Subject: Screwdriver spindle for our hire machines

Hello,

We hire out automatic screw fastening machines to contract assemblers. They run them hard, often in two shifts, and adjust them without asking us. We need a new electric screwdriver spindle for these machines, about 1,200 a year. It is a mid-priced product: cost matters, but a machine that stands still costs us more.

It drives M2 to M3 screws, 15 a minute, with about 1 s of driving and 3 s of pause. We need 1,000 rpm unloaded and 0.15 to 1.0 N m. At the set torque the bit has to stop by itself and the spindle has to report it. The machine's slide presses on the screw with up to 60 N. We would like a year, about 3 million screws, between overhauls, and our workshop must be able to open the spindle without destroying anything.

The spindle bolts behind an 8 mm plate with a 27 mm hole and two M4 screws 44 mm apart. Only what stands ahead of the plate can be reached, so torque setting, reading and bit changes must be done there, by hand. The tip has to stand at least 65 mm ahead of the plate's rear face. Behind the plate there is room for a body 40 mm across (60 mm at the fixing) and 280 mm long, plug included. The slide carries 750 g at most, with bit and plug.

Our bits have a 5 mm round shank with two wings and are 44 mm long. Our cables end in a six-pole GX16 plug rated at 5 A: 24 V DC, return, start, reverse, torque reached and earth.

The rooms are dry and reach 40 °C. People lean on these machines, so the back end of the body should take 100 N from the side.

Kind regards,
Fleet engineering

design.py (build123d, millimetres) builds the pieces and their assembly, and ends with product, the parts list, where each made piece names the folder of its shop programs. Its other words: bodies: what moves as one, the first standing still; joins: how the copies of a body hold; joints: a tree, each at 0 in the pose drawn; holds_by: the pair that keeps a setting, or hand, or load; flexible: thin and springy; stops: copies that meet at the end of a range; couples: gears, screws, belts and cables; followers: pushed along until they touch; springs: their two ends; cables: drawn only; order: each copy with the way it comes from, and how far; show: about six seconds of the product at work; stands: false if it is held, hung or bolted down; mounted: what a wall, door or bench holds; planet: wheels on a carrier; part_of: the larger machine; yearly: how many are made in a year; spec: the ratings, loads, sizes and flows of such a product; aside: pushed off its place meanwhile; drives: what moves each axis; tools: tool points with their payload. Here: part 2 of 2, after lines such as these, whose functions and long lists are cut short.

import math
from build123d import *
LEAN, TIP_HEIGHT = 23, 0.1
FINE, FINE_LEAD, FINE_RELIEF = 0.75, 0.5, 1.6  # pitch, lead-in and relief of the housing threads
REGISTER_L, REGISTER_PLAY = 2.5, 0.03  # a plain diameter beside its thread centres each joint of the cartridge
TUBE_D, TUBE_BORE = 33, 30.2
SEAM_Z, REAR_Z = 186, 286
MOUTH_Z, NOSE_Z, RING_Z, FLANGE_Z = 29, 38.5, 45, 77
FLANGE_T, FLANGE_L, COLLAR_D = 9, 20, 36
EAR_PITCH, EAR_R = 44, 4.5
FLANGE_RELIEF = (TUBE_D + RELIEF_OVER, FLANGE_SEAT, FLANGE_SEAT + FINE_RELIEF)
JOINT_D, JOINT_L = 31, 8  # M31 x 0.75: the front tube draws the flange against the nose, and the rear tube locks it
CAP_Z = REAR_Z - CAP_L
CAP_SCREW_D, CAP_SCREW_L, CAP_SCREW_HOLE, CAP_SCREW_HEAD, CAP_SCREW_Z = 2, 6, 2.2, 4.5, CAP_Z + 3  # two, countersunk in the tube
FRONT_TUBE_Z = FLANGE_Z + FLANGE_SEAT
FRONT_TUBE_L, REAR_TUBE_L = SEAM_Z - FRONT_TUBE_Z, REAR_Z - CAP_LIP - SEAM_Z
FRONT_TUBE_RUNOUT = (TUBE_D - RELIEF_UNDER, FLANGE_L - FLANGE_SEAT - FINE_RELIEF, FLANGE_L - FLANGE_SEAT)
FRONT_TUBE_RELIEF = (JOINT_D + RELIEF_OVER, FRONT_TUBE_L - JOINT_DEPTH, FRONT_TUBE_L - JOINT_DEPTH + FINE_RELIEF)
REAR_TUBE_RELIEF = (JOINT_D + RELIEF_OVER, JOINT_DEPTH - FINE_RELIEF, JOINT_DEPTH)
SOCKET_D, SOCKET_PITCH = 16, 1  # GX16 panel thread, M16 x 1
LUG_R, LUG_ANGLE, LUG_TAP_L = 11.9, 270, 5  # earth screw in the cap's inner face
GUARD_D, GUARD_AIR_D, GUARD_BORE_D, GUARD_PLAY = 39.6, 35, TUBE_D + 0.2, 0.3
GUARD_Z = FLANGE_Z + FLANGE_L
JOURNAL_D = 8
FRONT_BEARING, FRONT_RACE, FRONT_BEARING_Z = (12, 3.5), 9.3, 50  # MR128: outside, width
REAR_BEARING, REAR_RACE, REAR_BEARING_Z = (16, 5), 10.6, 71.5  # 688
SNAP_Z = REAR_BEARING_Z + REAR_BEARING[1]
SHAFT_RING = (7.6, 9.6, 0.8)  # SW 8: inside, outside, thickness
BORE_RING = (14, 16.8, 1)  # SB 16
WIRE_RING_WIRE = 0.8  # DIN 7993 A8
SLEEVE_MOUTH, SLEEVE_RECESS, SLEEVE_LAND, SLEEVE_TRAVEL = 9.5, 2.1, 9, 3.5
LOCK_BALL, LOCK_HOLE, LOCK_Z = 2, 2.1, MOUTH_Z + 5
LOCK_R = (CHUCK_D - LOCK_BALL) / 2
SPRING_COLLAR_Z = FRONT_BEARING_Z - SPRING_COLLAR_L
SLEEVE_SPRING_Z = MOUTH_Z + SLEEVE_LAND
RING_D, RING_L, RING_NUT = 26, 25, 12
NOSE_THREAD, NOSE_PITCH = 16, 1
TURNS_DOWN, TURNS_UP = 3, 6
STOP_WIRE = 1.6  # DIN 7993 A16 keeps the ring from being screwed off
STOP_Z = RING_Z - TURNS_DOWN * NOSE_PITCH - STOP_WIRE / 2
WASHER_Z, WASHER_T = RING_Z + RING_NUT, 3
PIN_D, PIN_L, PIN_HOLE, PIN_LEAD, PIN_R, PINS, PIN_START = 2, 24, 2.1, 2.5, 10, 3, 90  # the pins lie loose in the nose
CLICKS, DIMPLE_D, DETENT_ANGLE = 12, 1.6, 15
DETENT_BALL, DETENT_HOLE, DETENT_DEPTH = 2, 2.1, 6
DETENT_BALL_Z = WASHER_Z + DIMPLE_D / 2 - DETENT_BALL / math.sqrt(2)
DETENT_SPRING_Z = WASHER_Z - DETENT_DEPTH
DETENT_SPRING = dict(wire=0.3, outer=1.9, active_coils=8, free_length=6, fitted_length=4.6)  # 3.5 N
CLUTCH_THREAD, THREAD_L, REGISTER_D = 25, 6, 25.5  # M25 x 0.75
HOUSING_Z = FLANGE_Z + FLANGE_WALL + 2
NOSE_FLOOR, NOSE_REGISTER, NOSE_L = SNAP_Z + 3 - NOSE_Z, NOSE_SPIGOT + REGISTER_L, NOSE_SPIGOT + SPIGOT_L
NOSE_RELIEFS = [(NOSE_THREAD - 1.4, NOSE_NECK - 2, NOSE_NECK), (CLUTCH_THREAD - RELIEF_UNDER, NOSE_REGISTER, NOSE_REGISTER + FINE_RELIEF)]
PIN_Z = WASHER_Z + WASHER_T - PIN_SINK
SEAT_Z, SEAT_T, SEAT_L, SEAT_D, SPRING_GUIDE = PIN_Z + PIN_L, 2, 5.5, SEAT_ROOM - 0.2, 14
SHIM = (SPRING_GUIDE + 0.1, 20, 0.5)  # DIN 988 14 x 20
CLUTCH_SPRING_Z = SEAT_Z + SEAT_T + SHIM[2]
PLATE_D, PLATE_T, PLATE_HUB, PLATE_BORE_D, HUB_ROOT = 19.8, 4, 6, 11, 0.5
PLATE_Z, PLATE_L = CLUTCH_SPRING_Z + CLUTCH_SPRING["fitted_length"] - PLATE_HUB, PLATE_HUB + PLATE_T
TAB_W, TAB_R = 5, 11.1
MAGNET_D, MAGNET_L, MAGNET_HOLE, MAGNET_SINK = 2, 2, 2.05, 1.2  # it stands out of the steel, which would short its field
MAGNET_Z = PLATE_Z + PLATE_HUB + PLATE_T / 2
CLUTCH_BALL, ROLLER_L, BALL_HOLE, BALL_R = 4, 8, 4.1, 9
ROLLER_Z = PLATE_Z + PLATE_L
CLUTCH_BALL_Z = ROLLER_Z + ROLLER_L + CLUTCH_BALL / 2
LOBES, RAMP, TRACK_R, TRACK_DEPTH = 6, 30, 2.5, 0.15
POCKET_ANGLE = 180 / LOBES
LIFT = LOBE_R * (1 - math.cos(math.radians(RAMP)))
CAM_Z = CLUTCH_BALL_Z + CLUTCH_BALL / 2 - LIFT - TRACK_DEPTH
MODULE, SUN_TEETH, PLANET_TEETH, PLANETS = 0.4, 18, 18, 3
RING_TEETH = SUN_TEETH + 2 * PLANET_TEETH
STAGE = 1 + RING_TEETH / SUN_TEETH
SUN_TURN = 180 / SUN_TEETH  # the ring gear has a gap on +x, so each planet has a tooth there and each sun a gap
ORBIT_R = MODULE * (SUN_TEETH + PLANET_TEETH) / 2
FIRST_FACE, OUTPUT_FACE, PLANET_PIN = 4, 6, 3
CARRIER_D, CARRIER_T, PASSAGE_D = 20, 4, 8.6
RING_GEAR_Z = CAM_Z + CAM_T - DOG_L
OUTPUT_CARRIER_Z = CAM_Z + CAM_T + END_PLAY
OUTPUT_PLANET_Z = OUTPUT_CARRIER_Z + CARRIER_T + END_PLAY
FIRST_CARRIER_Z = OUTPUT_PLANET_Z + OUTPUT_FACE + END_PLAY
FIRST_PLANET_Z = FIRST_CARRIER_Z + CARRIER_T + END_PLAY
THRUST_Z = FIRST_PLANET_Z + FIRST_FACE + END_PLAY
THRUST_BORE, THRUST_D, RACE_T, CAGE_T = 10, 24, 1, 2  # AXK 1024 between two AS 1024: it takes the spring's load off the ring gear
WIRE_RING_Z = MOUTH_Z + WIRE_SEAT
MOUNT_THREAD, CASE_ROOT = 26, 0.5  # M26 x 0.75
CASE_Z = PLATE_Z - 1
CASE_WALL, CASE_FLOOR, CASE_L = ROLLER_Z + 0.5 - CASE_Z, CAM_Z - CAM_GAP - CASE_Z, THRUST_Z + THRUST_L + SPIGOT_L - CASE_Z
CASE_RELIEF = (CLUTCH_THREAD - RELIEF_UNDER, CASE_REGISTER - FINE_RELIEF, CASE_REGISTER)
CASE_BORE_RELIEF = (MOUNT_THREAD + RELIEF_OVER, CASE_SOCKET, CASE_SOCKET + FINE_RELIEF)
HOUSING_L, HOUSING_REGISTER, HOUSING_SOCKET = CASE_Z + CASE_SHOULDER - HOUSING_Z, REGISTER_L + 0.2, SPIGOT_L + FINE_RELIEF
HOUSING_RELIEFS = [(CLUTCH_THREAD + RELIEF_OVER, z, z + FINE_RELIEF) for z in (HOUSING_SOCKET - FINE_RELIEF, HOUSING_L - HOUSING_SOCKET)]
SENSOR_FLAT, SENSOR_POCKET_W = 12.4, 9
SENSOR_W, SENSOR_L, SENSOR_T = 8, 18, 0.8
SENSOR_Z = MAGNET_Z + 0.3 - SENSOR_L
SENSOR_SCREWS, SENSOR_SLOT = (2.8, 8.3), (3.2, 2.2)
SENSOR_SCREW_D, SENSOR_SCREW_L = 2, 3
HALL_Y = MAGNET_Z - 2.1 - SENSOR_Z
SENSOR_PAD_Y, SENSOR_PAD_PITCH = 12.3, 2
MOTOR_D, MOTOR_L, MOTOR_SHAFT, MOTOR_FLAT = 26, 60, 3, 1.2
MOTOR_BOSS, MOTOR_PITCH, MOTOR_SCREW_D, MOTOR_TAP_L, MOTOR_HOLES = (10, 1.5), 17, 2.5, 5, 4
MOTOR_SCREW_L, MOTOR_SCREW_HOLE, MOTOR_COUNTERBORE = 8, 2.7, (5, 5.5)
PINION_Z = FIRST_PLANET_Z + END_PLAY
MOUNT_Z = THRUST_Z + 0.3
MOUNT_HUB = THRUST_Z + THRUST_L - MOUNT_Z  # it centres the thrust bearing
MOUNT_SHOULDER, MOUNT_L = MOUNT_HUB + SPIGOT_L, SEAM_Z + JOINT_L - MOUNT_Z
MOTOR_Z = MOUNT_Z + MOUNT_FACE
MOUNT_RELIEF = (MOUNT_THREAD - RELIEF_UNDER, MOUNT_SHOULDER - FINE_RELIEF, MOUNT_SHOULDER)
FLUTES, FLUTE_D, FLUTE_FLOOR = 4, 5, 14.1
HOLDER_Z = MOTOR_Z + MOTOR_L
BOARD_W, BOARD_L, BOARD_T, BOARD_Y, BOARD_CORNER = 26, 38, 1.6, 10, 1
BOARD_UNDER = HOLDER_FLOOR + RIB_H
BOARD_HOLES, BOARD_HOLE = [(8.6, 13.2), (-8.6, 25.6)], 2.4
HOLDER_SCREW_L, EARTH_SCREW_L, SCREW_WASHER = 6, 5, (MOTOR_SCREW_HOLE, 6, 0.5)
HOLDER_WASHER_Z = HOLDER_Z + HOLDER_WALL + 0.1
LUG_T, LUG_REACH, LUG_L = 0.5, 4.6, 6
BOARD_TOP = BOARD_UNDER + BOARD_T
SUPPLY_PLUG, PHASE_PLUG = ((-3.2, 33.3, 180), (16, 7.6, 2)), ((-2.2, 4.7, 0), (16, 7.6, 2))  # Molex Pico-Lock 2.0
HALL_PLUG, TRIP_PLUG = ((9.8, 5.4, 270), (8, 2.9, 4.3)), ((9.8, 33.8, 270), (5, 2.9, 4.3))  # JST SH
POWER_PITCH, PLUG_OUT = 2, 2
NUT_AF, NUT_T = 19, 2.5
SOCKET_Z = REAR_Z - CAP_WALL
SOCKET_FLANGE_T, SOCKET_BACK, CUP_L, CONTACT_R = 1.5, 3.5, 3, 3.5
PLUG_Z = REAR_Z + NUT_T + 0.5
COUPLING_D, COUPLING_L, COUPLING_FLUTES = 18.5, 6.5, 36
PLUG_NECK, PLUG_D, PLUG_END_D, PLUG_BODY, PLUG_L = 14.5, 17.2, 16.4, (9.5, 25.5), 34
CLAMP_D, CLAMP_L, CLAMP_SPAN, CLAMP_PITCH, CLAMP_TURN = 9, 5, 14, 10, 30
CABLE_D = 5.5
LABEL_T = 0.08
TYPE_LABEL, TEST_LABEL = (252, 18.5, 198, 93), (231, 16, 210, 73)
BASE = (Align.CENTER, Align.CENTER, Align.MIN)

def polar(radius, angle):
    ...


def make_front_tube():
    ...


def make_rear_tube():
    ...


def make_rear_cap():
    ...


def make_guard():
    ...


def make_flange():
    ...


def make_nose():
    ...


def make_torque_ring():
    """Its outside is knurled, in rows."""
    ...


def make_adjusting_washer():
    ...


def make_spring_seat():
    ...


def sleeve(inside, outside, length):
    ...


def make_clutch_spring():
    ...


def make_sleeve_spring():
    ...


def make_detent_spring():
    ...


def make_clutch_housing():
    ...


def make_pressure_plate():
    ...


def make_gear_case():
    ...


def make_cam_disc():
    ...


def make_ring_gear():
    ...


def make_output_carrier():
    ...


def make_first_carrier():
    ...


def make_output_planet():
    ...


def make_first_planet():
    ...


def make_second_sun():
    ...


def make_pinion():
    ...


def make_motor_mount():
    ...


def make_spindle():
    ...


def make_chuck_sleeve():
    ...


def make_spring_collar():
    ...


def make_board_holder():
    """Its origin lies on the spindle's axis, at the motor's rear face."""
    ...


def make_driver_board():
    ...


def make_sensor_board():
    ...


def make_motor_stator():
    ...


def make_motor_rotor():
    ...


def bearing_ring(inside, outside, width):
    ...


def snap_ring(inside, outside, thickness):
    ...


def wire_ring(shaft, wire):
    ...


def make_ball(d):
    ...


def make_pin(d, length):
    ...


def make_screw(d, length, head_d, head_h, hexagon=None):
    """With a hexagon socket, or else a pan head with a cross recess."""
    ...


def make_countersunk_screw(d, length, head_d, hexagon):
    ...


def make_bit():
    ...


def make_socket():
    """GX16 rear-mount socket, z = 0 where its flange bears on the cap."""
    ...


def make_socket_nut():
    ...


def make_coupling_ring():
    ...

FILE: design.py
def make_plug():
    """GX16 cable plug with the fixed half of its cable clamp."""
    start, end = PLUG_BODY
    with BuildPart() as plug:
        with BuildSketch(Plane.XZ):
            Polygon((0, -2), (6.25, -2), (6.25, COUPLING_L - 1.5), (7.7, COUPLING_L - 1.5), (7.7, COUPLING_L - 0.8), (PLUG_NECK / 2, COUPLING_L - 0.8),
                    (PLUG_NECK / 2, start), (PLUG_D / 2 - 0.4, start), (PLUG_D / 2, start + 0.4), (PLUG_END_D / 2, end - 1), (PLUG_END_D / 2 - 1, end),
                    (CLAMP_D / 2 + 1, end + 1), (CLAMP_D / 2, end + 2), (CLAMP_D / 2, PLUG_L), (CABLE_D / 2 + 0.1, PLUG_L), (CABLE_D / 2 + 0.1, start), (0, start), align=None)
        revolve(axis=Axis.Z)
        with Locations((0, 0, -2)), PolarLocations(CONTACT_R, 6, -CLAMP_TURN):
            Cylinder(0.75, 6, align=BASE, mode=Mode.SUBTRACT)
        with Locations((0, 0, PLUG_L)):
            Box(CLAMP_SPAN, CLAMP_D, CLAMP_L + 0.2, align=(Align.CENTER, Align.MAX, Align.MAX), mode=Mode.SUBTRACT)
        with BuildSketch(Plane.XZ):
            with Locations((0, PLUG_L - CLAMP_L / 2)):
                RectangleRounded(CLAMP_SPAN, CLAMP_L, 1.5)
                Rectangle(CABLE_D + 0.4, CLAMP_L, mode=Mode.SUBTRACT)
        extrude(amount=-2)
        with Locations(Plane.XZ), Locations((0, PLUG_L - CLAMP_L / 2)), PolarLocations(CLAMP_PITCH / 2, 2):
            Hole(1, CLAMP_D)
    return plug.part


def make_clamp_saddle():
    with BuildPart() as saddle:
        with BuildSketch(Plane.XZ.offset(0.8)):
            RectangleRounded(CLAMP_SPAN, CLAMP_L, 1.5)
            with PolarLocations(CLAMP_PITCH / 2, 2):
                Circle(1.1, mode=Mode.SUBTRACT)
        extrude(amount=1)
        Cylinder(CABLE_D / 2 + 0.8, CLAMP_L)
        Cylinder(CABLE_D / 2, CLAMP_L, mode=Mode.SUBTRACT)
        split(bisect_by=Plane.XZ.offset(0.8))
    return saddle.part


def make_connector(width, depth, height, upright=False):
    """A board header with its keyed plug, which looks to -y or upwards."""
    with BuildPart() as pair:
        Box(width, depth, height, align=BASE)
        if upright:
            with Locations((0, 0, height)):
                Box(width - 1, depth - 0.6, PLUG_OUT, align=BASE)
        else:
            with Locations((0, -(depth + PLUG_OUT) / 2, height / 2)):
                Box(width - 2, PLUG_OUT, height - 0.4)
    return pair.part


def make_earth_lug():
    with BuildPart() as lug:
        with BuildSketch():
            Circle(2.5)
            Rectangle(2.6, LUG_REACH, align=(Align.CENTER, Align.MAX))
            Circle(MOTOR_SCREW_HOLE / 2, mode=Mode.SUBTRACT)
        extrude(amount=LUG_T)
        with Locations((0, -LUG_REACH)):
            Cylinder(1.3, LUG_L, align=BASE)
    return lug.part


def make_label(length, arc):
    with BuildPart() as label:
        with BuildSketch(Plane.XZ):
            with Locations((GUARD_D / 2, 0)):
                Rectangle(LABEL_T, length, align=Align.MIN)
        revolve(axis=Axis.Z, revolution_arc=arc)
    return label.part


# Placing

TOOL = Location((0, 0, TIP_HEIGHT), (0, LEAN, 0))


def at(z, radius=0, angle=0, turn=0):
    """A place on the spindle: a station, and a radius at an angle."""
    return TOOL * Rot(0, 0, angle) * Pos(radius, 0, z) * Rot(0, 0, turn)


def lying(z, x=0, y=0, up=0):
    """A place for what lies lengthwise, its parts' side to -y."""
    return TOOL * Pos(0, 0, z) * Rot(90, 0, 0) * Pos(x, y, up)


def on_board(x, y, turn=0):
    return lying(HOLDER_Z, x, BOARD_Y + y, BOARD_TOP) * Rot(0, 0, turn)


def spot(z, radius=0, angle=0):
    return list(at(z, radius, angle).position)


def way(x, y, z):
    return list((Rot(0, LEAN, 0) * Pos(x, y, z)).position)


def around(count, start=0):
    return [start + k * 360 / count for k in range(count)]


FLIP = Rot(180, 0, 0)
CLAMP = at(PLUG_Z + PLUG_L - CLAMP_L / 2, turn=CLAMP_TURN)

if __name__ == "__main__":
    output_planet, first_planet = make_output_planet(), make_first_planet()
    assembly = Compound(children=[
        at(FLANGE_Z) * make_flange(),  # Flange-1
        at(FRONT_TUBE_Z) * make_front_tube(),  # Front tube-1
        at(SEAM_Z) * make_rear_tube(),  # Rear tube-1
        at(CAP_Z) * make_rear_cap(),  # Rear cap-1
        at(GUARD_Z) * make_guard(),  # Guard-1
        *[at(CAP_SCREW_Z, TUBE_D / 2, a) * Rot(0, 90, 0) * make_countersunk_screw(CAP_SCREW_D, CAP_SCREW_L, CAP_SCREW_HEAD, 1.3) for a in around(2)],  # Cap screw
        at(NOSE_Z) * make_nose(),  # Nose-1
        at(RING_Z) * make_torque_ring(),  # Torque ring-1
        at(STOP_Z) * wire_ring(NOSE_THREAD, STOP_WIRE),  # Stop ring-1
        at(DETENT_SPRING_Z, PIN_R, DETENT_ANGLE) * make_detent_spring(),  # Detent spring-1
        at(DETENT_BALL_Z, PIN_R, DETENT_ANGLE) * make_ball(DETENT_BALL),  # Detent ball-1
        at(WASHER_Z) * make_adjusting_washer(),  # Adjusting washer-1
        *[at(PIN_Z, PIN_R, a) * make_pin(PIN_D, PIN_L) for a in around(PINS, PIN_START)],  # Adjusting pin
        at(SEAT_Z) * make_spring_seat(),  # Spring seat-1
        at(SEAT_Z + SEAT_T) * sleeve(*SHIM),  # Spring shim-1
        at(CLUTCH_SPRING_Z) * make_clutch_spring(),  # Clutch spring-1
        at(HOUSING_Z) * make_clutch_housing(),  # Clutch housing-1
        at(PLATE_Z) * make_pressure_plate(),  # Pressure plate-1
        lying(MAGNET_Z, up=TAB_R - MAGNET_SINK) * make_pin(MAGNET_D, MAGNET_L),  # Trip magnet-1
        *[at(ROLLER_Z, BALL_R, a) * make_pin(CLUTCH_BALL, ROLLER_L) for a in around(LOBES, POCKET_ANGLE)],  # Clutch roller
        *[at(CLUTCH_BALL_Z, BALL_R, a) * make_ball(CLUTCH_BALL) for a in around(LOBES, POCKET_ANGLE)],  # Clutch ball
        at(CASE_Z) * make_gear_case(),  # Gear case-1
        at(CAM_Z) * make_cam_disc(),  # Cam disc-1
        at(RING_GEAR_Z) * make_ring_gear(),  # Ring gear-1
        at(OUTPUT_CARRIER_Z) * make_output_carrier(),  # Output carrier-1
        *[at(OUTPUT_CARRIER_Z, ORBIT_R, a) * make_pin(PLANET_PIN, CARRIER_T + OUTPUT_FACE) for a in around(PLANETS)],  # Output planet pin
        *[at(OUTPUT_PLANET_Z, ORBIT_R, a) * output_planet for a in around(PLANETS)],  # Output planet
        at(FIRST_CARRIER_Z - OUTPUT_FACE, turn=SUN_TURN) * make_second_sun(),  # Second sun-1
        at(FIRST_CARRIER_Z) * make_first_carrier(),  # First carrier-1
        *[at(FIRST_CARRIER_Z, ORBIT_R, a) * make_pin(PLANET_PIN, CARRIER_T + FIRST_FACE) for a in around(PLANETS)],  # First planet pin
        *[at(FIRST_PLANET_Z, ORBIT_R, a) * first_planet for a in around(PLANETS)],  # First planet
        at(PINION_Z, turn=SUN_TURN) * make_pinion(),  # Pinion-1
        *[at(z) * sleeve(THRUST_BORE, THRUST_D, RACE_T) for z in (THRUST_Z, THRUST_Z + RACE_T + CAGE_T)],  # Thrust washer
        at(THRUST_Z + RACE_T) * sleeve(THRUST_BORE, THRUST_D, CAGE_T),  # Thrust cage-1
        at(MOUNT_Z) * make_motor_mount(),  # Motor mount-1
        at(MOTOR_Z) * make_motor_stator(),  # Motor stator-1
        at(MOTOR_Z, turn=SUN_TURN) * make_motor_rotor(),  # Motor rotor-1
        *[at(MOUNT_Z + MOUNT_HUB + MOTOR_COUNTERBORE[1], MOTOR_PITCH / 2, a) * FLIP * make_screw(MOTOR_SCREW_D, MOTOR_SCREW_L, 4.5, 2.5, 2) for a in around(2)],  # Motor screw
        at(MOUTH_Z) * make_spindle(),  # Spindle-1
        at(FRONT_BEARING_Z) * bearing_ring(JOURNAL_D, FRONT_RACE, FRONT_BEARING[1]),  # Front bearing inner-1
        at(FRONT_BEARING_Z) * bearing_ring(FRONT_RACE + 0.1, *FRONT_BEARING),  # Front bearing outer-1
        at(REAR_BEARING_Z) * bearing_ring(JOURNAL_D, REAR_RACE, REAR_BEARING[1]),  # Rear bearing inner-1
        at(REAR_BEARING_Z) * bearing_ring(REAR_RACE + 0.1, *REAR_BEARING),  # Rear bearing outer-1
        at(SNAP_Z) * snap_ring(*SHAFT_RING),  # Shaft ring-1
        at(SNAP_Z) * snap_ring(*BORE_RING),  # Bore ring-1
        at(SPRING_COLLAR_Z) * make_spring_collar(),  # Spring collar-1
        at(SLEEVE_SPRING_Z) * make_sleeve_spring(),  # Sleeve spring-1
        at(MOUTH_Z) * make_chuck_sleeve(),  # Chuck sleeve-1
        at(WIRE_RING_Z) * wire_ring(JOURNAL_D, WIRE_RING_WIRE),  # Wire ring-1
        *[at(LOCK_Z, LOCK_R, a) * make_ball(LOCK_BALL) for a in around(2, 90)],  # Lock ball
        at(0) * make_bit(),  # Bit-1
        lying(SENSOR_Z, up=SENSOR_FLAT) * make_sensor_board(),  # Sensor board-1
        *[lying(SENSOR_Z, 0, y, SENSOR_FLAT + SENSOR_T) * make_screw(SENSOR_SCREW_D, SENSOR_SCREW_L, 4, 1.6) for y in SENSOR_SCREWS],  # Sensor screw
        lying(HOLDER_Z) * make_board_holder(),  # Board holder-1
        *[at(HOLDER_WASHER_Z, MOTOR_PITCH / 2, a) * sleeve(*SCREW_WASHER) for a in around(2)],  # Holder washer
        *[at(HOLDER_WASHER_Z + SCREW_WASHER[2], MOTOR_PITCH / 2, a) * make_screw(MOTOR_SCREW_D, HOLDER_SCREW_L, 4.5, 2.5, 2) for a in around(2)],  # Holder screw
        at(CAP_Z, LUG_R, LUG_ANGLE) * FLIP * make_earth_lug(),  # Earth lug-1
        at(CAP_Z - LUG_T, LUG_R, LUG_ANGLE) * FLIP * sleeve(*SCREW_WASHER),  # Earth washer-1
        at(CAP_Z - LUG_T - SCREW_WASHER[2], LUG_R, LUG_ANGLE) * FLIP * make_screw(MOTOR_SCREW_D, EARTH_SCREW_L, 4.5, 2.5, 2),  # Earth screw-1
        lying(HOLDER_Z, 0, BOARD_Y, BOARD_UNDER) * make_driver_board(),  # Driver board-1
        *[on_board(x, y) * make_screw(2.2, 6.5, 4, 1.6) for x, y in BOARD_HOLES],  # Board screw
        on_board(*SUPPLY_PLUG[0]) * make_connector(*SUPPLY_PLUG[1]),  # Supply connector-1
        on_board(*PHASE_PLUG[0]) * make_connector(*PHASE_PLUG[1]),  # Phase connector-1
        on_board(*HALL_PLUG[0]) * make_connector(*HALL_PLUG[1], upright=True),  # Hall connector-1
        on_board(*TRIP_PLUG[0]) * make_connector(*TRIP_PLUG[1], upright=True),  # Trip connector-1
        at(SOCKET_Z) * make_socket(),  # Socket-1
        at(REAR_Z) * make_socket_nut(),  # Socket nut-1
        at(PLUG_Z, turn=CLAMP_TURN) * make_plug(),  # Plug-1
        at(PLUG_Z) * make_coupling_ring(),  # Coupling ring-1
        CLAMP * make_clamp_saddle(),  # Clamp saddle-1
        *[CLAMP * Rot(90, 0, 0) * Pos(side * CLAMP_PITCH / 2, 0, 1.8) * make_screw(2, 4, 3.2, 1.4) for side in (1, -1)],  # Clamp screw
        at(TYPE_LABEL[0], turn=TYPE_LABEL[2]) * make_label(*TYPE_LABEL[1::2]),  # Type label-1
        at(TEST_LABEL[0], turn=TEST_LABEL[2]) * make_label(*TEST_LABEL[1::2]),  # Test label-1
    ])

REARWARD, FORWARD, SIDEWAYS = way(0, 0, 1), way(0, 0, -1), way(0, -1, 0)
ALUMINIUM, FREE_CUTTING, CASE_STEEL, ALLOY_STEEL = "aluminium 6061-T6", "free-cutting steel 11SMnPb30", "case-hardening steel 16MnCr5", "alloy steel 42CrMo4"
BEARING_STEEL = "bearing steel 100Cr6"
MOTOR = "brushless DC motor 26 x 60 with Hall sensors and thermistor, 24 V 50 W, 16000 rpm, 1.2 ohm, 35 mN m rated, 107 mN m peak"
BLACK = "#12191c anodised aluminium"
PLUG = "GX16 6-pin cable plug, 5 A"
CONNECTORS = [f"{name} connector-1" for name in ("Supply", "Phase", "Hall", "Trip")]


def made(name, material, finish, *threads):
    return {name: {"folder": name.lower().replace(" ", "_"), "material": material, "finish": finish, **({"threads": list(threads)} if threads else {})}}


def thread(male, d, pitch, start, end, x=0, y=0):
    return {"male": male, "d": d, "pitch": pitch, "from": [x, y, start], "to": [x, y, end]}


def copies(name, count):
    return [f"{name}-{k + 1}" for k in range(count)]


def put(names, side, travel):
    return {"put": [names] if isinstance(names, str) else names, "from": side, "travel": travel}


def cable(d, finish, *points):
    """Points are (x, station, height towards the boards' parts), each with its direction."""
    return {"d": d, "finish": finish, "through": [["housing", list(lying(z, x, 0, up).position), way(dx, -dup, dz)] for (x, z, up), (dx, dz, dup) in points]}


def mouth(connector, offset=0):
    """Where a lead leaves a side-entry plug."""
    (x, y, turn), (_, depth, height) = connector
    return x + offset, HOLDER_Z + BOARD_Y + y + (depth / 2 + PLUG_OUT) * (1 if turn else -1), BOARD_TOP + height / 2


def cup(angle):
    x, up = polar(CONTACT_R, angle)
    return x, SOCKET_Z - SOCKET_FLANGE_T - SOCKET_BACK - CUP_L, up


def top(connector):
    """Where the leads leave a top-entry plug."""
    (x, y, _), (_, _, height) = connector
    return x, HOLDER_Z + BOARD_Y + y, BOARD_TOP + height + PLUG_OUT


def service_loop(k, colour, angle):
    """A lead of the socket: it rises from the plug, runs forward over the board and turns back to its cup."""
    (x, z, up), (to_x, _, to_up) = mouth(SUPPLY_PLUG, (2.5 - k) * POWER_PITCH), cup(angle)
    out, high = x + LOOP_SPREAD * (2 - k), up + 2 * LOOP_R
    return cable(1.2, f"{colour} plastic", ((x, z, up), ALONG), (((x + out) / 2, z + LOOP_R, up + LOOP_R), UP), ((out, z, high), BACK), ((out, z - 3, high), BACK),
                 (((out + to_x) / 2, z - 3 - LOOP_R, (high + max(to_up, 1)) / 2), DOWN), ((to_x, z - 3, max(to_up, 1)), ALONG), (cup(angle), ALONG))


ALONG, BACK, UP, DOWN = (0, 1, 0), (0, -1, 0), (0, 0, 1), (0, 0, -1)
LOOP_R, LOOP_SPREAD = 5.5, 0.6
WIRE_WAY = FLUTE_FLOOR + 0.45
CABLE_Z = PLUG_Z + PLUG_L


def hinge(name, on, moves, place, **more):
    return {"name": name, "type": "hinge", "on": on, "moves": moves, "at": place, "axis": FORWARD, **more}


def slide(name, on, moves, place, axis, travel):
    return {"name": name, "type": "slide", "on": on, "moves": moves, "at": place, "axis": axis, "range": travel}


product = {
    "name": "Inline electric screwdriver spindle",
    "yearly": 1200,
    "part_of": "automatic screw fastening machine",
    "stands": False,
    "mounted": ["Flange-1"],
    "pieces": {
        **made("Flange", ALUMINIUM, "#34373d anodised aluminium", thread(False, TUBE_D, FINE, FLANGE_RELIEF[2], FLANGE_L)),
        **made("Front tube", ALUMINIUM, BLACK, thread(True, TUBE_D, FINE, 0, FRONT_TUBE_RUNOUT[1]), thread(False, JOINT_D, FINE, FRONT_TUBE_RELIEF[2], FRONT_TUBE_L)),
        **made("Rear tube", ALUMINIUM, BLACK, thread(False, JOINT_D, FINE, 0, REAR_TUBE_RELIEF[1])),
        **made("Rear cap", ALUMINIUM, BLACK),
        **made("Guard", "PA6-GF30", "black plastic"),
        **made("Nose", "steel C45", "blackened steel", thread(True, NOSE_THREAD, NOSE_PITCH, 0, NOSE_RELIEFS[0][1]), thread(True, CLUTCH_THREAD, FINE, NOSE_RELIEFS[1][2], NOSE_L)),
        **made("Torque ring", FREE_CUTTING, "#555b66 phosphated steel", thread(False, NOSE_THREAD, NOSE_PITCH, 0, RING_NUT)),
        **made("Adjusting washer", CASE_STEEL, "steel"),
        **made("Spring seat", FREE_CUTTING, "steel"),
        **made("Clutch housing", ALUMINIUM, "aluminium", thread(False, CLUTCH_THREAD, FINE, HOUSING_REGISTER, HOUSING_RELIEFS[0][1]),
               thread(False, CLUTCH_THREAD, FINE, HOUSING_RELIEFS[1][2], HOUSING_L - HOUSING_REGISTER)),
        **made("Pressure plate", CASE_STEEL, "steel"),
        **made("Gear case", ALLOY_STEEL, "steel", thread(True, CLUTCH_THREAD, FINE, CASE_WALL, CASE_RELIEF[1]), thread(False, MOUNT_THREAD, FINE, CASE_BORE_RELIEF[2], CASE_L)),
        **made("Cam disc", BEARING_STEEL, "steel"),
        **made("Ring gear", ALLOY_STEEL, "steel"),
        **made("Output carrier", ALLOY_STEEL, "steel"),
        **made("First carrier", ALLOY_STEEL, "steel"),
        **made("Output planet", CASE_STEEL, "steel"),
        **made("First planet", CASE_STEEL, "steel"),
        **made("Second sun", CASE_STEEL, "steel"),
        **made("Pinion", CASE_STEEL, "steel"),
        **made("Motor mount", ALUMINIUM, "aluminium", thread(True, MOUNT_THREAD, FINE, MOUNT_HUB + REGISTER_L, MOUNT_RELIEF[1]), thread(True, JOINT_D, FINE, MOUNT_L - 2 * JOINT_L, MOUNT_L)),
        **made("Spindle", ALLOY_STEEL, "steel"),
        **made("Chuck sleeve", CASE_STEEL, "nickel"),
        **made("Spring collar", FREE_CUTTING, "steel"),
        **made("Clutch spring", "spring steel", "steel"),
        **made("Sleeve spring", "spring steel", "steel"),
        **made("Detent spring", "spring steel", "steel"),
        **made("Board holder", "PA6-GF30", "black plastic"),
        **made("Driver board", "FR4", "green plastic"),
        **made("Sensor board", "FR4", "green plastic"),
        "Motor stator": {"bought": MOTOR, "finish": "steel", "grams": 115,
                         "threads": [thread(False, MOTOR_SCREW_D, 0.45, z, z + MOTOR_TAP_L, *polar(MOTOR_PITCH / 2, a)) for z in (0, MOTOR_L - MOTOR_TAP_L) for a in around(MOTOR_HOLES)]},
        "Motor rotor": {"bought": MOTOR, "finish": "steel", "grams": 30},
        "Front bearing inner": {"bought": "ball bearing MR128ZZ 8 x 12 x 3.5", "finish": "steel", "grams": 0.4},
        "Front bearing outer": {"bought": "ball bearing MR128ZZ 8 x 12 x 3.5", "finish": "steel", "grams": 0.7},
        "Rear bearing inner": {"bought": "BEARING 688"},
        "Rear bearing outer": {"bought": "BEARING 688"},
        # Its needles aren't drawn singly
        "Thrust cage": {"bought": "axial needle roller and cage assembly AXK 1024, 10 x 24 x 2", "material": BEARING_STEEL, "finish": "steel", "grams": 3},
        "Thrust washer": {"bought": "hardened axial bearing washer AS 1024, 10 x 24 x 1", "material": BEARING_STEEL, "finish": "steel"},
        "Spring shim": {"bought": "shim ring DIN 988 14 x 20 x 0.5", "material": "spring steel", "finish": "steel"},
        "Shaft ring": {"bought": "snap ring for shafts SW 8", "material": "spring steel", "finish": "blackened steel", "flexible": True},
        "Bore ring": {"bought": "snap ring for bores SB 16", "material": "spring steel", "finish": "blackened steel", "flexible": True},
        "Wire ring": {"bought": "round wire snap ring DIN 7993 A8", "material": "spring steel", "finish": "steel", "flexible": True},
        "Stop ring": {"bought": "round wire snap ring DIN 7993 A16", "material": "spring steel", "finish": "blackened steel", "flexible": True},
        "Detent ball": {"bought": f"BALL {DETENT_BALL}"},
        "Lock ball": {"bought": f"BALL {LOCK_BALL}"},
        "Clutch ball": {"bought": f"BALL {CLUTCH_BALL}"},
        "Clutch roller": {"bought": f"bearing roller DIN 5402 {CLUTCH_BALL} x {ROLLER_L}", "material": BEARING_STEEL, "finish": "steel"},
        # The pins come sorted to 0.05 in length
        "Adjusting pin": {"bought": f"hardened dowel pin ISO 8734 {PIN_D} x {PIN_L}", "material": BEARING_STEEL, "finish": "steel"},
        "Output planet pin": {"bought": f"hardened dowel pin ISO 8734 {PLANET_PIN} x {CARRIER_T + OUTPUT_FACE}", "material": BEARING_STEEL, "finish": "steel"},
        "First planet pin": {"bought": f"hardened dowel pin ISO 8734 {PLANET_PIN} x {CARRIER_T + FIRST_FACE}", "material": BEARING_STEEL, "finish": "steel"},
        "Trip magnet": {"bought": f"MAGNET {MAGNET_D}x{MAGNET_L}"},
        "Motor screw": {"bought": f"ISO4762 M{MOTOR_SCREW_D}x{MOTOR_SCREW_L}"},
        "Holder screw": {"bought": f"ISO4762 M{MOTOR_SCREW_D}x{HOLDER_SCREW_L}"},
        "Holder washer": {"bought": f"ISO7089 M{MOTOR_SCREW_D}"},
        "Earth screw": {"bought": f"ISO4762 M{MOTOR_SCREW_D}x{EARTH_SCREW_L}"},
        "Earth washer": {"bought": f"DIN137 M{MOTOR_SCREW_D}"},
        "Cap screw": {"bought": f"ISO10642 M{CAP_SCREW_D}x{CAP_SCREW_L}"},
        "Sensor screw": {"bought": f"ISO7045 M{SENSOR_SCREW_D}x{SENSOR_SCREW_L}"},
        "Board screw": {"bought": "TAPPING 2.2x6.5"},
        # Each connector is a soldered header and the plug of its lead, drawn as one piece
        "Supply connector": {"bought": "Molex Pico-Lock 2.0 header and plug, 6-way, 6.5 A", "finish": "black plastic", "grams": 0.6},
        "Phase connector": {"bought": "Molex Pico-Lock 2.0 header and plug, 6-way, 6.5 A", "finish": "black plastic", "grams": 0.6},
        "Hall connector": {"bought": "JST SH top-entry header and plug, 6-way", "finish": "white plastic", "grams": 0.2},
        "Trip connector": {"bought": "JST SH top-entry header and plug, 3-way", "finish": "white plastic", "grams": 0.1},
        "Earth lug": {"bought": "ring terminal M2.5, bent 90 degrees", "material": "copper", "finish": "tin"},
        "Bit": {"bought": "screwdriver bit PH1, 5 mm wing shank, 44 long, hardened", "material": "tool steel O1", "finish": "steel"},
        "Socket": {"bought": "GX16 6-pin rear-mount panel socket with two flats, 5 A", "finish": "nickel", "grams": 7, "threads": [thread(True, SOCKET_D, SOCKET_PITCH, 0, PLUG_Z + COUPLING_L - 1.5 - SOCKET_Z)]},
        "Socket nut": {"bought": "GX16 panel nut M16 x 1", "finish": "nickel", "grams": 2, "threads": [thread(False, SOCKET_D, SOCKET_PITCH, 0, NUT_T)]},
        "Plug": {"bought": PLUG, "finish": "nickel", "grams": 10},
        "Coupling ring": {"bought": PLUG, "finish": "nickel", "grams": 3, "threads": [thread(False, SOCKET_D, SOCKET_PITCH, 0, COUPLING_L - 0.8)]},
        "Clamp saddle": {"bought": PLUG, "finish": "nickel", "grams": 0.6},
        "Clamp screw": {"bought": PLUG, "finish": "nickel", "grams": 0.2},
        "Type label": {"bought": "self-adhesive polyester label 32 x 18", "material": "PET", "finish": "#d5e3f5 plastic"},
        "Test label": {"bought": "self-adhesive polyester label 25 x 16", "material": "PET", "finish": "white plastic"},
    },
    # Lock balls, clutch balls and rollers, adjusting pins, output carrier, thrust bearing and guard are captive but free; each is listed with what carries it along
    "bodies": {
        "housing": ["Flange-1", "Guard-1"],
        "spindle": ["Spindle-1", "Bit-1", "Front bearing inner-1", "Rear bearing inner-1", "Shaft ring-1", "Wire ring-1", "Spring collar-1", "Sleeve spring-1",
                    *copies("Lock ball", 2), "Output carrier-1", *copies("Output planet pin", PLANETS)],
        "sleeve": ["Chuck sleeve-1"],
        "first carrier": ["First carrier-1", "Second sun-1", *copies("First planet pin", PLANETS)],
        "rotor": ["Motor rotor-1", "Pinion-1"],
        **{f"{stage.lower()} planet {k + 1}": [f"{stage} planet-{k + 1}"] for stage in ("Output", "First") for k in range(PLANETS)},
        "ring gear": ["Ring gear-1", "Cam disc-1", "Thrust washer-1"],
        "pressure plate": ["Pressure plate-1", "Trip magnet-1", *copies("Clutch roller", LOBES), *copies("Clutch ball", LOBES)],
        "torque ring": ["Torque ring-1", "Detent spring-1"],
        "detent": ["Detent ball-1"],
        "adjuster": ["Adjusting washer-1", *copies("Adjusting pin", PINS), "Spring seat-1", "Spring shim-1"],
    },
    # Glue is a retaining compound, or the labels' own adhesive; pinion and second sun take their torque by a flat and a hexagon.
    # The housing threads are tightened to 10 N m. They and the machine screws take a removable thread locker, but for the cap and earth screws.
    # These threads stop at any angle, so ears, scale, sensor, flutes and cap line up only as drawn
    "joins": [
        ["Front bearing inner-1", "Spindle-1", "press"], ["Rear bearing inner-1", "Spindle-1", "press"],
        ["Second sun-1", "First carrier-1", "glue"], ["Pinion-1", "Motor rotor-1", "glue"], ["Trip magnet-1", "Pressure plate-1", "glue"],
        *[[pin, f"{stage} carrier-1", "press"] for stage in ("Output", "First") for pin in copies(f"{stage} planet pin", PLANETS)],
        *[[name, "Driver board-1", "solder"] for name in CONNECTORS],
        ["Type label-1", "Guard-1", "glue"], ["Test label-1", "Guard-1", "glue"],
    ],
    "joints": [
        # The spindle runs in the nose's bearings and the rotor in the motor's. As the gear train is a differential, they and the
        # first carrier are listed on the ring gear, which stands still until the clutch trips
        hinge("clutch slip", "housing", "ring gear", spot(FIRST_CARRIER_Z), holds_by=["Clutch ball-1", "Cam disc-1"]),
        hinge("bit", "ring gear", "spindle", spot(REAR_BEARING_Z)),
        hinge("first carrier", "ring gear", "first carrier", spot(FIRST_CARRIER_Z)),
        hinge("rotor", "ring gear", "rotor", spot(MOTOR_Z)),
        *[hinge(f"output planet {k + 1}", "spindle", f"output planet {k + 1}", spot(OUTPUT_PLANET_Z + OUTPUT_FACE / 2, ORBIT_R, a)) for k, a in enumerate(around(PLANETS))],
        *[hinge(f"first planet {k + 1}", "first carrier", f"first planet {k + 1}", spot(FIRST_PLANET_Z + FIRST_FACE / 2, ORBIT_R, a)) for k, a in enumerate(around(PLANETS))],
        slide("clutch lift", "housing", "pressure plate", spot(MAGNET_Z), FORWARD, [0, LIFT]),
        {"name": "torque setting", "type": "screw", "on": "housing", "moves": "torque ring", "at": spot(RING_Z + RING_NUT / 2), "axis": REARWARD, "pitch": NOSE_PITCH,
         "range": [-360 * TURNS_DOWN, 360 * TURNS_UP], "holds_by": ["Detent ball-1", "Adjusting washer-1"]},
        slide("preload", "housing", "adjuster", spot(FLANGE_Z), REARWARD, [-TURNS_DOWN * NOSE_PITCH, TURNS_UP * NOSE_PITCH]),
        slide("detent", "torque ring", "detent", spot(DETENT_BALL_Z, PIN_R, DETENT_ANGLE), FORWARD, [0, 0.5]),
        slide("bit release", "spindle", "sleeve", spot(LOCK_Z), REARWARD, [0, SLEEVE_TRAVEL]),
    ],
    "stops": [
        {"joint": "torque setting", "at": -360 * TURNS_DOWN, "between": ["Torque ring-1", "Stop ring-1"]},
        {"joint": "preload", "at": TURNS_UP * NOSE_PITCH, "between": ["Adjusting washer-1", "Nose-1"]},
        {"joint": "bit release", "at": 0, "between": ["Chuck sleeve-1", "Wire ring-1"]},
        {"joint": "bit release", "at": SLEEVE_TRAVEL, "between": ["Chuck sleeve-1", "Nose-1"]},
    ],

    "couples": [
        *[{"follows": f"output planet {k + 1}", "drive": "bit", "ratio": -RING_TEETH / PLANET_TEETH, "between": [f"Output planet-{k + 1}", "Ring gear-1"], "planet": True} for k in range(PLANETS)],
        {"follows": "first carrier", "drive": "bit", "ratio": STAGE, "between": ["Second sun-1", "Output planet-1"], "planet": True},
        *[{"follows": f"first planet {k + 1}", "drive": "first carrier", "ratio": -RING_TEETH / PLANET_TEETH, "between": [f"First planet-{k + 1}", "Ring gear-1"], "planet": True} for k in range(PLANETS)],
        {"follows": "rotor", "drive": "first carrier", "ratio": STAGE, "between": ["Pinion-1", "First planet-1"], "planet": True},
    ],
    "followers": [
        {"joint": "clutch lift", "between": ["Clutch ball-1", "Cam disc-1"], "toward": -1},
        {"joint": "preload", "between": ["Adjusting washer-1", "Torque ring-1"], "toward": -1},
        {"joint": "detent", "between": ["Detent ball-1", "Adjusting washer-1"], "toward": -1},
    ],
    "springs": [
        {"copy": "Clutch spring-1", "from": ["adjuster", spot(CLUTCH_SPRING_Z)], "to": ["pressure plate", spot(PLATE_Z + PLATE_HUB)]},
        {"copy": "Sleeve spring-1", "from": ["sleeve", spot(SLEEVE_SPRING_Z)], "to": ["spindle", spot(SPRING_COLLAR_Z)]},
        {"copy": "Detent spring-1", "from": ["torque ring", spot(DETENT_SPRING_Z, PIN_R, DETENT_ANGLE)], "to": ["detent", spot(DETENT_SPRING_Z + DETENT_SPRING["fitted_length"], PIN_R, DETENT_ANGLE)]},
    ],
    # +24 V safety extra-low voltage: from the host's supply, through its emergency stop; grey cable, GX16 pins 1 and 2, red and black leads, J1,
    # fuse F1 and diode D2, which lets nothing flow back. 2.5 A rated; U2 limits it to 5 A by the duty (4.5 A with a hot motor stalled at its peak)
    # +5 V: from the step-down converter U3 on the driver board, 26 mA, for the controller U2, the motor's three Hall switches and the trip sensor
    # Motor: bridge U1 (8 A peak), J2, two contacts and two leads a phase, limited to 7.5 A: 107 mN m, and at 80% through the gears 1.37 N m,
    # 28% over the clutch's top setting. At 105 C the winding has 1.6 ohm, and that current takes 14 V
    # Braking: by the bridge, in a turn and a half; Q2 switches what is fed back, 0.2 J a screw, into R13 from 26 V on. There is no holding brake
    # Motor's Hall switches and thermistor: six-core ribbon, J3, inputs of U2, which cuts the motor at 110 C or after 0.3 s of stall
    # Trip sensor: three-core ribbon taped along the gear case and motor, J4, analogue input of U2. At 0.6 mm of lift, 9 degrees into the lobe's 60,
    # U2 brakes to a crawl; it stops the motor and signals only when the balls have dropped into the next pockets, so the clutch clicks once and is reset
    # Start and reverse (24 V inputs) and torque reached (open drain): GX16 pins 3, 4 and 5, white, blue and orange leads, the same pins of J1
    # Earth, against static: pin 6 to the lug on the cap, and on through the cap screws, the housing threads and the bearings, in conductive grease,
    # to the bit. The lug's seat, the countersinks and the threads are masked in anodising
    # The limits, cut-outs, soft start, trip and braking are the work of U2's program, which is not part of this design
    # The grey cable's six cores and the ribbons' cores aren't drawn singly
    "cables": [
        cable(CABLE_D, "#6d7180 rubber", ((0, PLUG_Z + PLUG_BODY[0], 0), ALONG), ((0, CABLE_Z + 1, 0), ALONG), ((9, CABLE_Z + 25, 0), (0.6, 0.8, 0)), ((45, CABLE_Z + 45, 0), (1, 0.1, 0))),
        *[service_loop(k, *lead) for k, lead in enumerate((("red", 0), ("black", 300), ("white", 240), ("blue", 180), ("orange", 120)))],
        cable(1.2, "green plastic", ((LUG_REACH, CAP_Z - LUG_L, LUG_R), BACK), ((LUG_REACH - 1, CAP_Z - LUG_L - 4.5, LUG_R - 4.5), DOWN), (cup(60), ALONG)),
        *[cable(1.2, f"{colour} plastic", (((k - 2) * 1.3, HOLDER_Z, 1.5), ALONG), (mouth(PHASE_PLUG, (k - 2.5) * POWER_PITCH), ALONG))
          for k, colour in enumerate(("blue", "blue", "brown", "brown", "yellow", "yellow"))],
        cable(0.8, "grey plastic", ((4, HOLDER_Z, 8), ALONG), ((HALL_PLUG[0][0], top(HALL_PLUG)[1] - 4.5, top(HALL_PLUG)[2] + 4.5), ALONG), (top(HALL_PLUG), DOWN)),
        cable(0.6, "grey plastic", ((0, SENSOR_Z + SENSOR_PAD_Y - 1, SENSOR_FLAT + SENSOR_T + 0.3), ALONG), ((2.8, SENSOR_Z + HALL_Y, SENSOR_FLAT + SENSOR_T + 0.7), ALONG),
              ((2.8, SENSOR_Z + SENSOR_L + 3, WIRE_WAY - 0.3), ALONG), ((0, MOUNT_Z, WIRE_WAY), ALONG), ((0, HOLDER_Z + 1, WIRE_WAY), ALONG),
              ((TRIP_PLUG[0][0], top(TRIP_PLUG)[1] - 5, top(TRIP_PLUG)[2] + 5), ALONG), (top(TRIP_PLUG), DOWN)),
    ],
    "drives": [{"joint": "bit", "by": ["Motor stator-1", "Motor rotor-1"], "rated": 0.44, "peak": 1.37, "speed": 6000, "brake": False}],
    "tools": [{"on": "Bit-1", "at": spot(0), "payload_kg": 0.002}],
    # The socket comes with its leads soldered on, and is fixed in the cap on the bench; its plug goes into J1 through the tube's open end.
    # The front tube is drawn up only when the flange is on it
    "order": [
        {"put": ["Nose-1"]},
        {"group": "spindle", "steps": [
            {"put": ["Spindle-1"]},
            put(["Front bearing inner-1", "Front bearing outer-1"], FORWARD, 30),
            put(["Rear bearing inner-1", "Rear bearing outer-1"], REARWARD, 65),
            put("Shaft ring-1", REARWARD, 60)]},
        put("@spindle", REARWARD, 65),
        put("Bore ring-1", REARWARD, 60),
        put("Spring collar-1", FORWARD, 25),
        put("Sleeve spring-1", FORWARD, 25),
        put("Lock ball-1", way(0, 1, 0), 10),
        put("Lock ball-2", SIDEWAYS, 10),
        put("Chuck sleeve-1", FORWARD, 15),
        {**put("Wire ring-1", FORWARD, 6), "aside": {"Chuck sleeve-1": way(0, 0, SLEEVE_TRAVEL)}},
        put("Spring seat-1", REARWARD, 55),
        put("Spring shim-1", REARWARD, 55),
        put("Clutch housing-1", REARWARD, 65),
        put("Clutch spring-1", REARWARD, 55),
        {"group": "plate", "steps": [{"put": ["Pressure plate-1"]}, put("Trip magnet-1", SIDEWAYS, 6)]},
        put("@plate", REARWARD, 30),
        put("Gear case-1", REARWARD, 30),
        put(copies("Clutch roller", LOBES), REARWARD, 50),
        put(copies("Clutch ball", LOBES), REARWARD, 45),
        put("Cam disc-1", REARWARD, 40),
        put("Ring gear-1", REARWARD, 40),
        {"group": "output stage", "steps": [{"put": ["Output carrier-1"]}, put(copies("Output planet pin", PLANETS), REARWARD, 8)]},
        put("@output stage", REARWARD, 35),
        put(copies("Output planet", PLANETS), REARWARD, 30),
        {"group": "first stage", "steps": [{"put": ["First carrier-1"]}, put("Second sun-1", FORWARD, 8), put(copies("First planet pin", PLANETS), REARWARD, 8)]},
        put("@first stage", REARWARD, 30),
        put(copies("First planet", PLANETS), REARWARD, 20),
        {"group": "motor", "steps": [
            {"put": ["Motor stator-1", "Motor rotor-1"]},
            put("Pinion-1", FORWARD, 8),
            put("Motor mount-1", FORWARD, 55),
            put(copies("Motor screw", 2), FORWARD, 20),
            put("Thrust washer-2", FORWARD, 10),
            put("Thrust cage-1", FORWARD, 10),
            put("Thrust washer-1", FORWARD, 10)]},
        put("@motor", REARWARD, 20),
        put("Sensor board-1", SIDEWAYS, 8),
        put(copies("Sensor screw", 2), SIDEWAYS, 8),
        put("Board holder-1", REARWARD, 10),
        put(copies("Holder washer", 2), REARWARD, 10),
        put(copies("Holder screw", 2), REARWARD, 55),
        {"group": "driver", "steps": [{"put": ["Driver board-1"]}, put(CONNECTORS, SIDEWAYS, 5)]},
        put("@driver", SIDEWAYS, 20),
        put(copies("Board screw", 2), SIDEWAYS, 20),
        put("Front tube-1", FORWARD, 165),
        put("Flange-1", FORWARD, 75),
        put("Rear tube-1", REARWARD, 90),
        put("Guard-1", REARWARD, 190),
        {"group": "cap", "steps": [
            {"put": ["Rear cap-1"]},
            put("Socket-1", FORWARD, 20),
            put("Socket nut-1", REARWARD, 12),
            put("Earth lug-1", FORWARD, 10),
            put("Earth washer-1", FORWARD, 10),
            put("Earth screw-1", FORWARD, 15)]},
        put("@cap", REARWARD, 20),
        put("Cap screw-1", way(1, 0, 0), 10),
        put("Cap screw-2", way(-1, 0, 0), 10),
        put(copies("Adjusting pin", PINS), FORWARD, 60),
        put("Adjusting washer-1", FORWARD, 40),
        {"group": "torque ring", "steps": [{"put": ["Torque ring-1"]}, put("Detent spring-1", REARWARD, 25), put("Detent ball-1", REARWARD, 20)]},
        put("@torque ring", FORWARD, 45),
        put("Stop ring-1", FORWARD, 20),
        {**put("Bit-1", FORWARD, 20), "aside": {"Chuck sleeve-1": way(0, 0, SLEEVE_TRAVEL), "Lock ball-1": way(0, 0.6, 0), "Lock ball-2": way(0, -0.6, 0)}},
        put(["Type label-1", "Test label-1"], way(*polar(1, 245), 0), 20),
        put(["Plug-1", "Coupling ring-1", "Clamp saddle-1", *copies("Clamp screw", 2)], REARWARD, 12),
    ],
    "show": [
        {"move": {"bit release": SLEEVE_TRAVEL}, "seconds": 0.5},
        {"move": {"bit release": 0}, "seconds": 0.4},
        {"move": {"torque setting": 360 * TURNS_UP}, "seconds": 1.5},
        {"move": {"bit": 1080}, "seconds": 2, "steady": True},
        {"move": {"clutch slip": -360 / LOBES, "bit": 1080 + 360 / LOBES}, "seconds": 0.6},
        {"move": {"bit": 540}, "seconds": 1.2},
    ],
    "spec": {"grams": 690, "volts": 24, "watts": 50, "mates": [["Flange-1", f"holes {EAR_PITCH}"]],
             "loads": [{"on": "Bit-1", "newtons": 60, "way": REARWARD, "at": spot(0)}, {"joint": "bit", "newton_metres": 1.4}]},
}
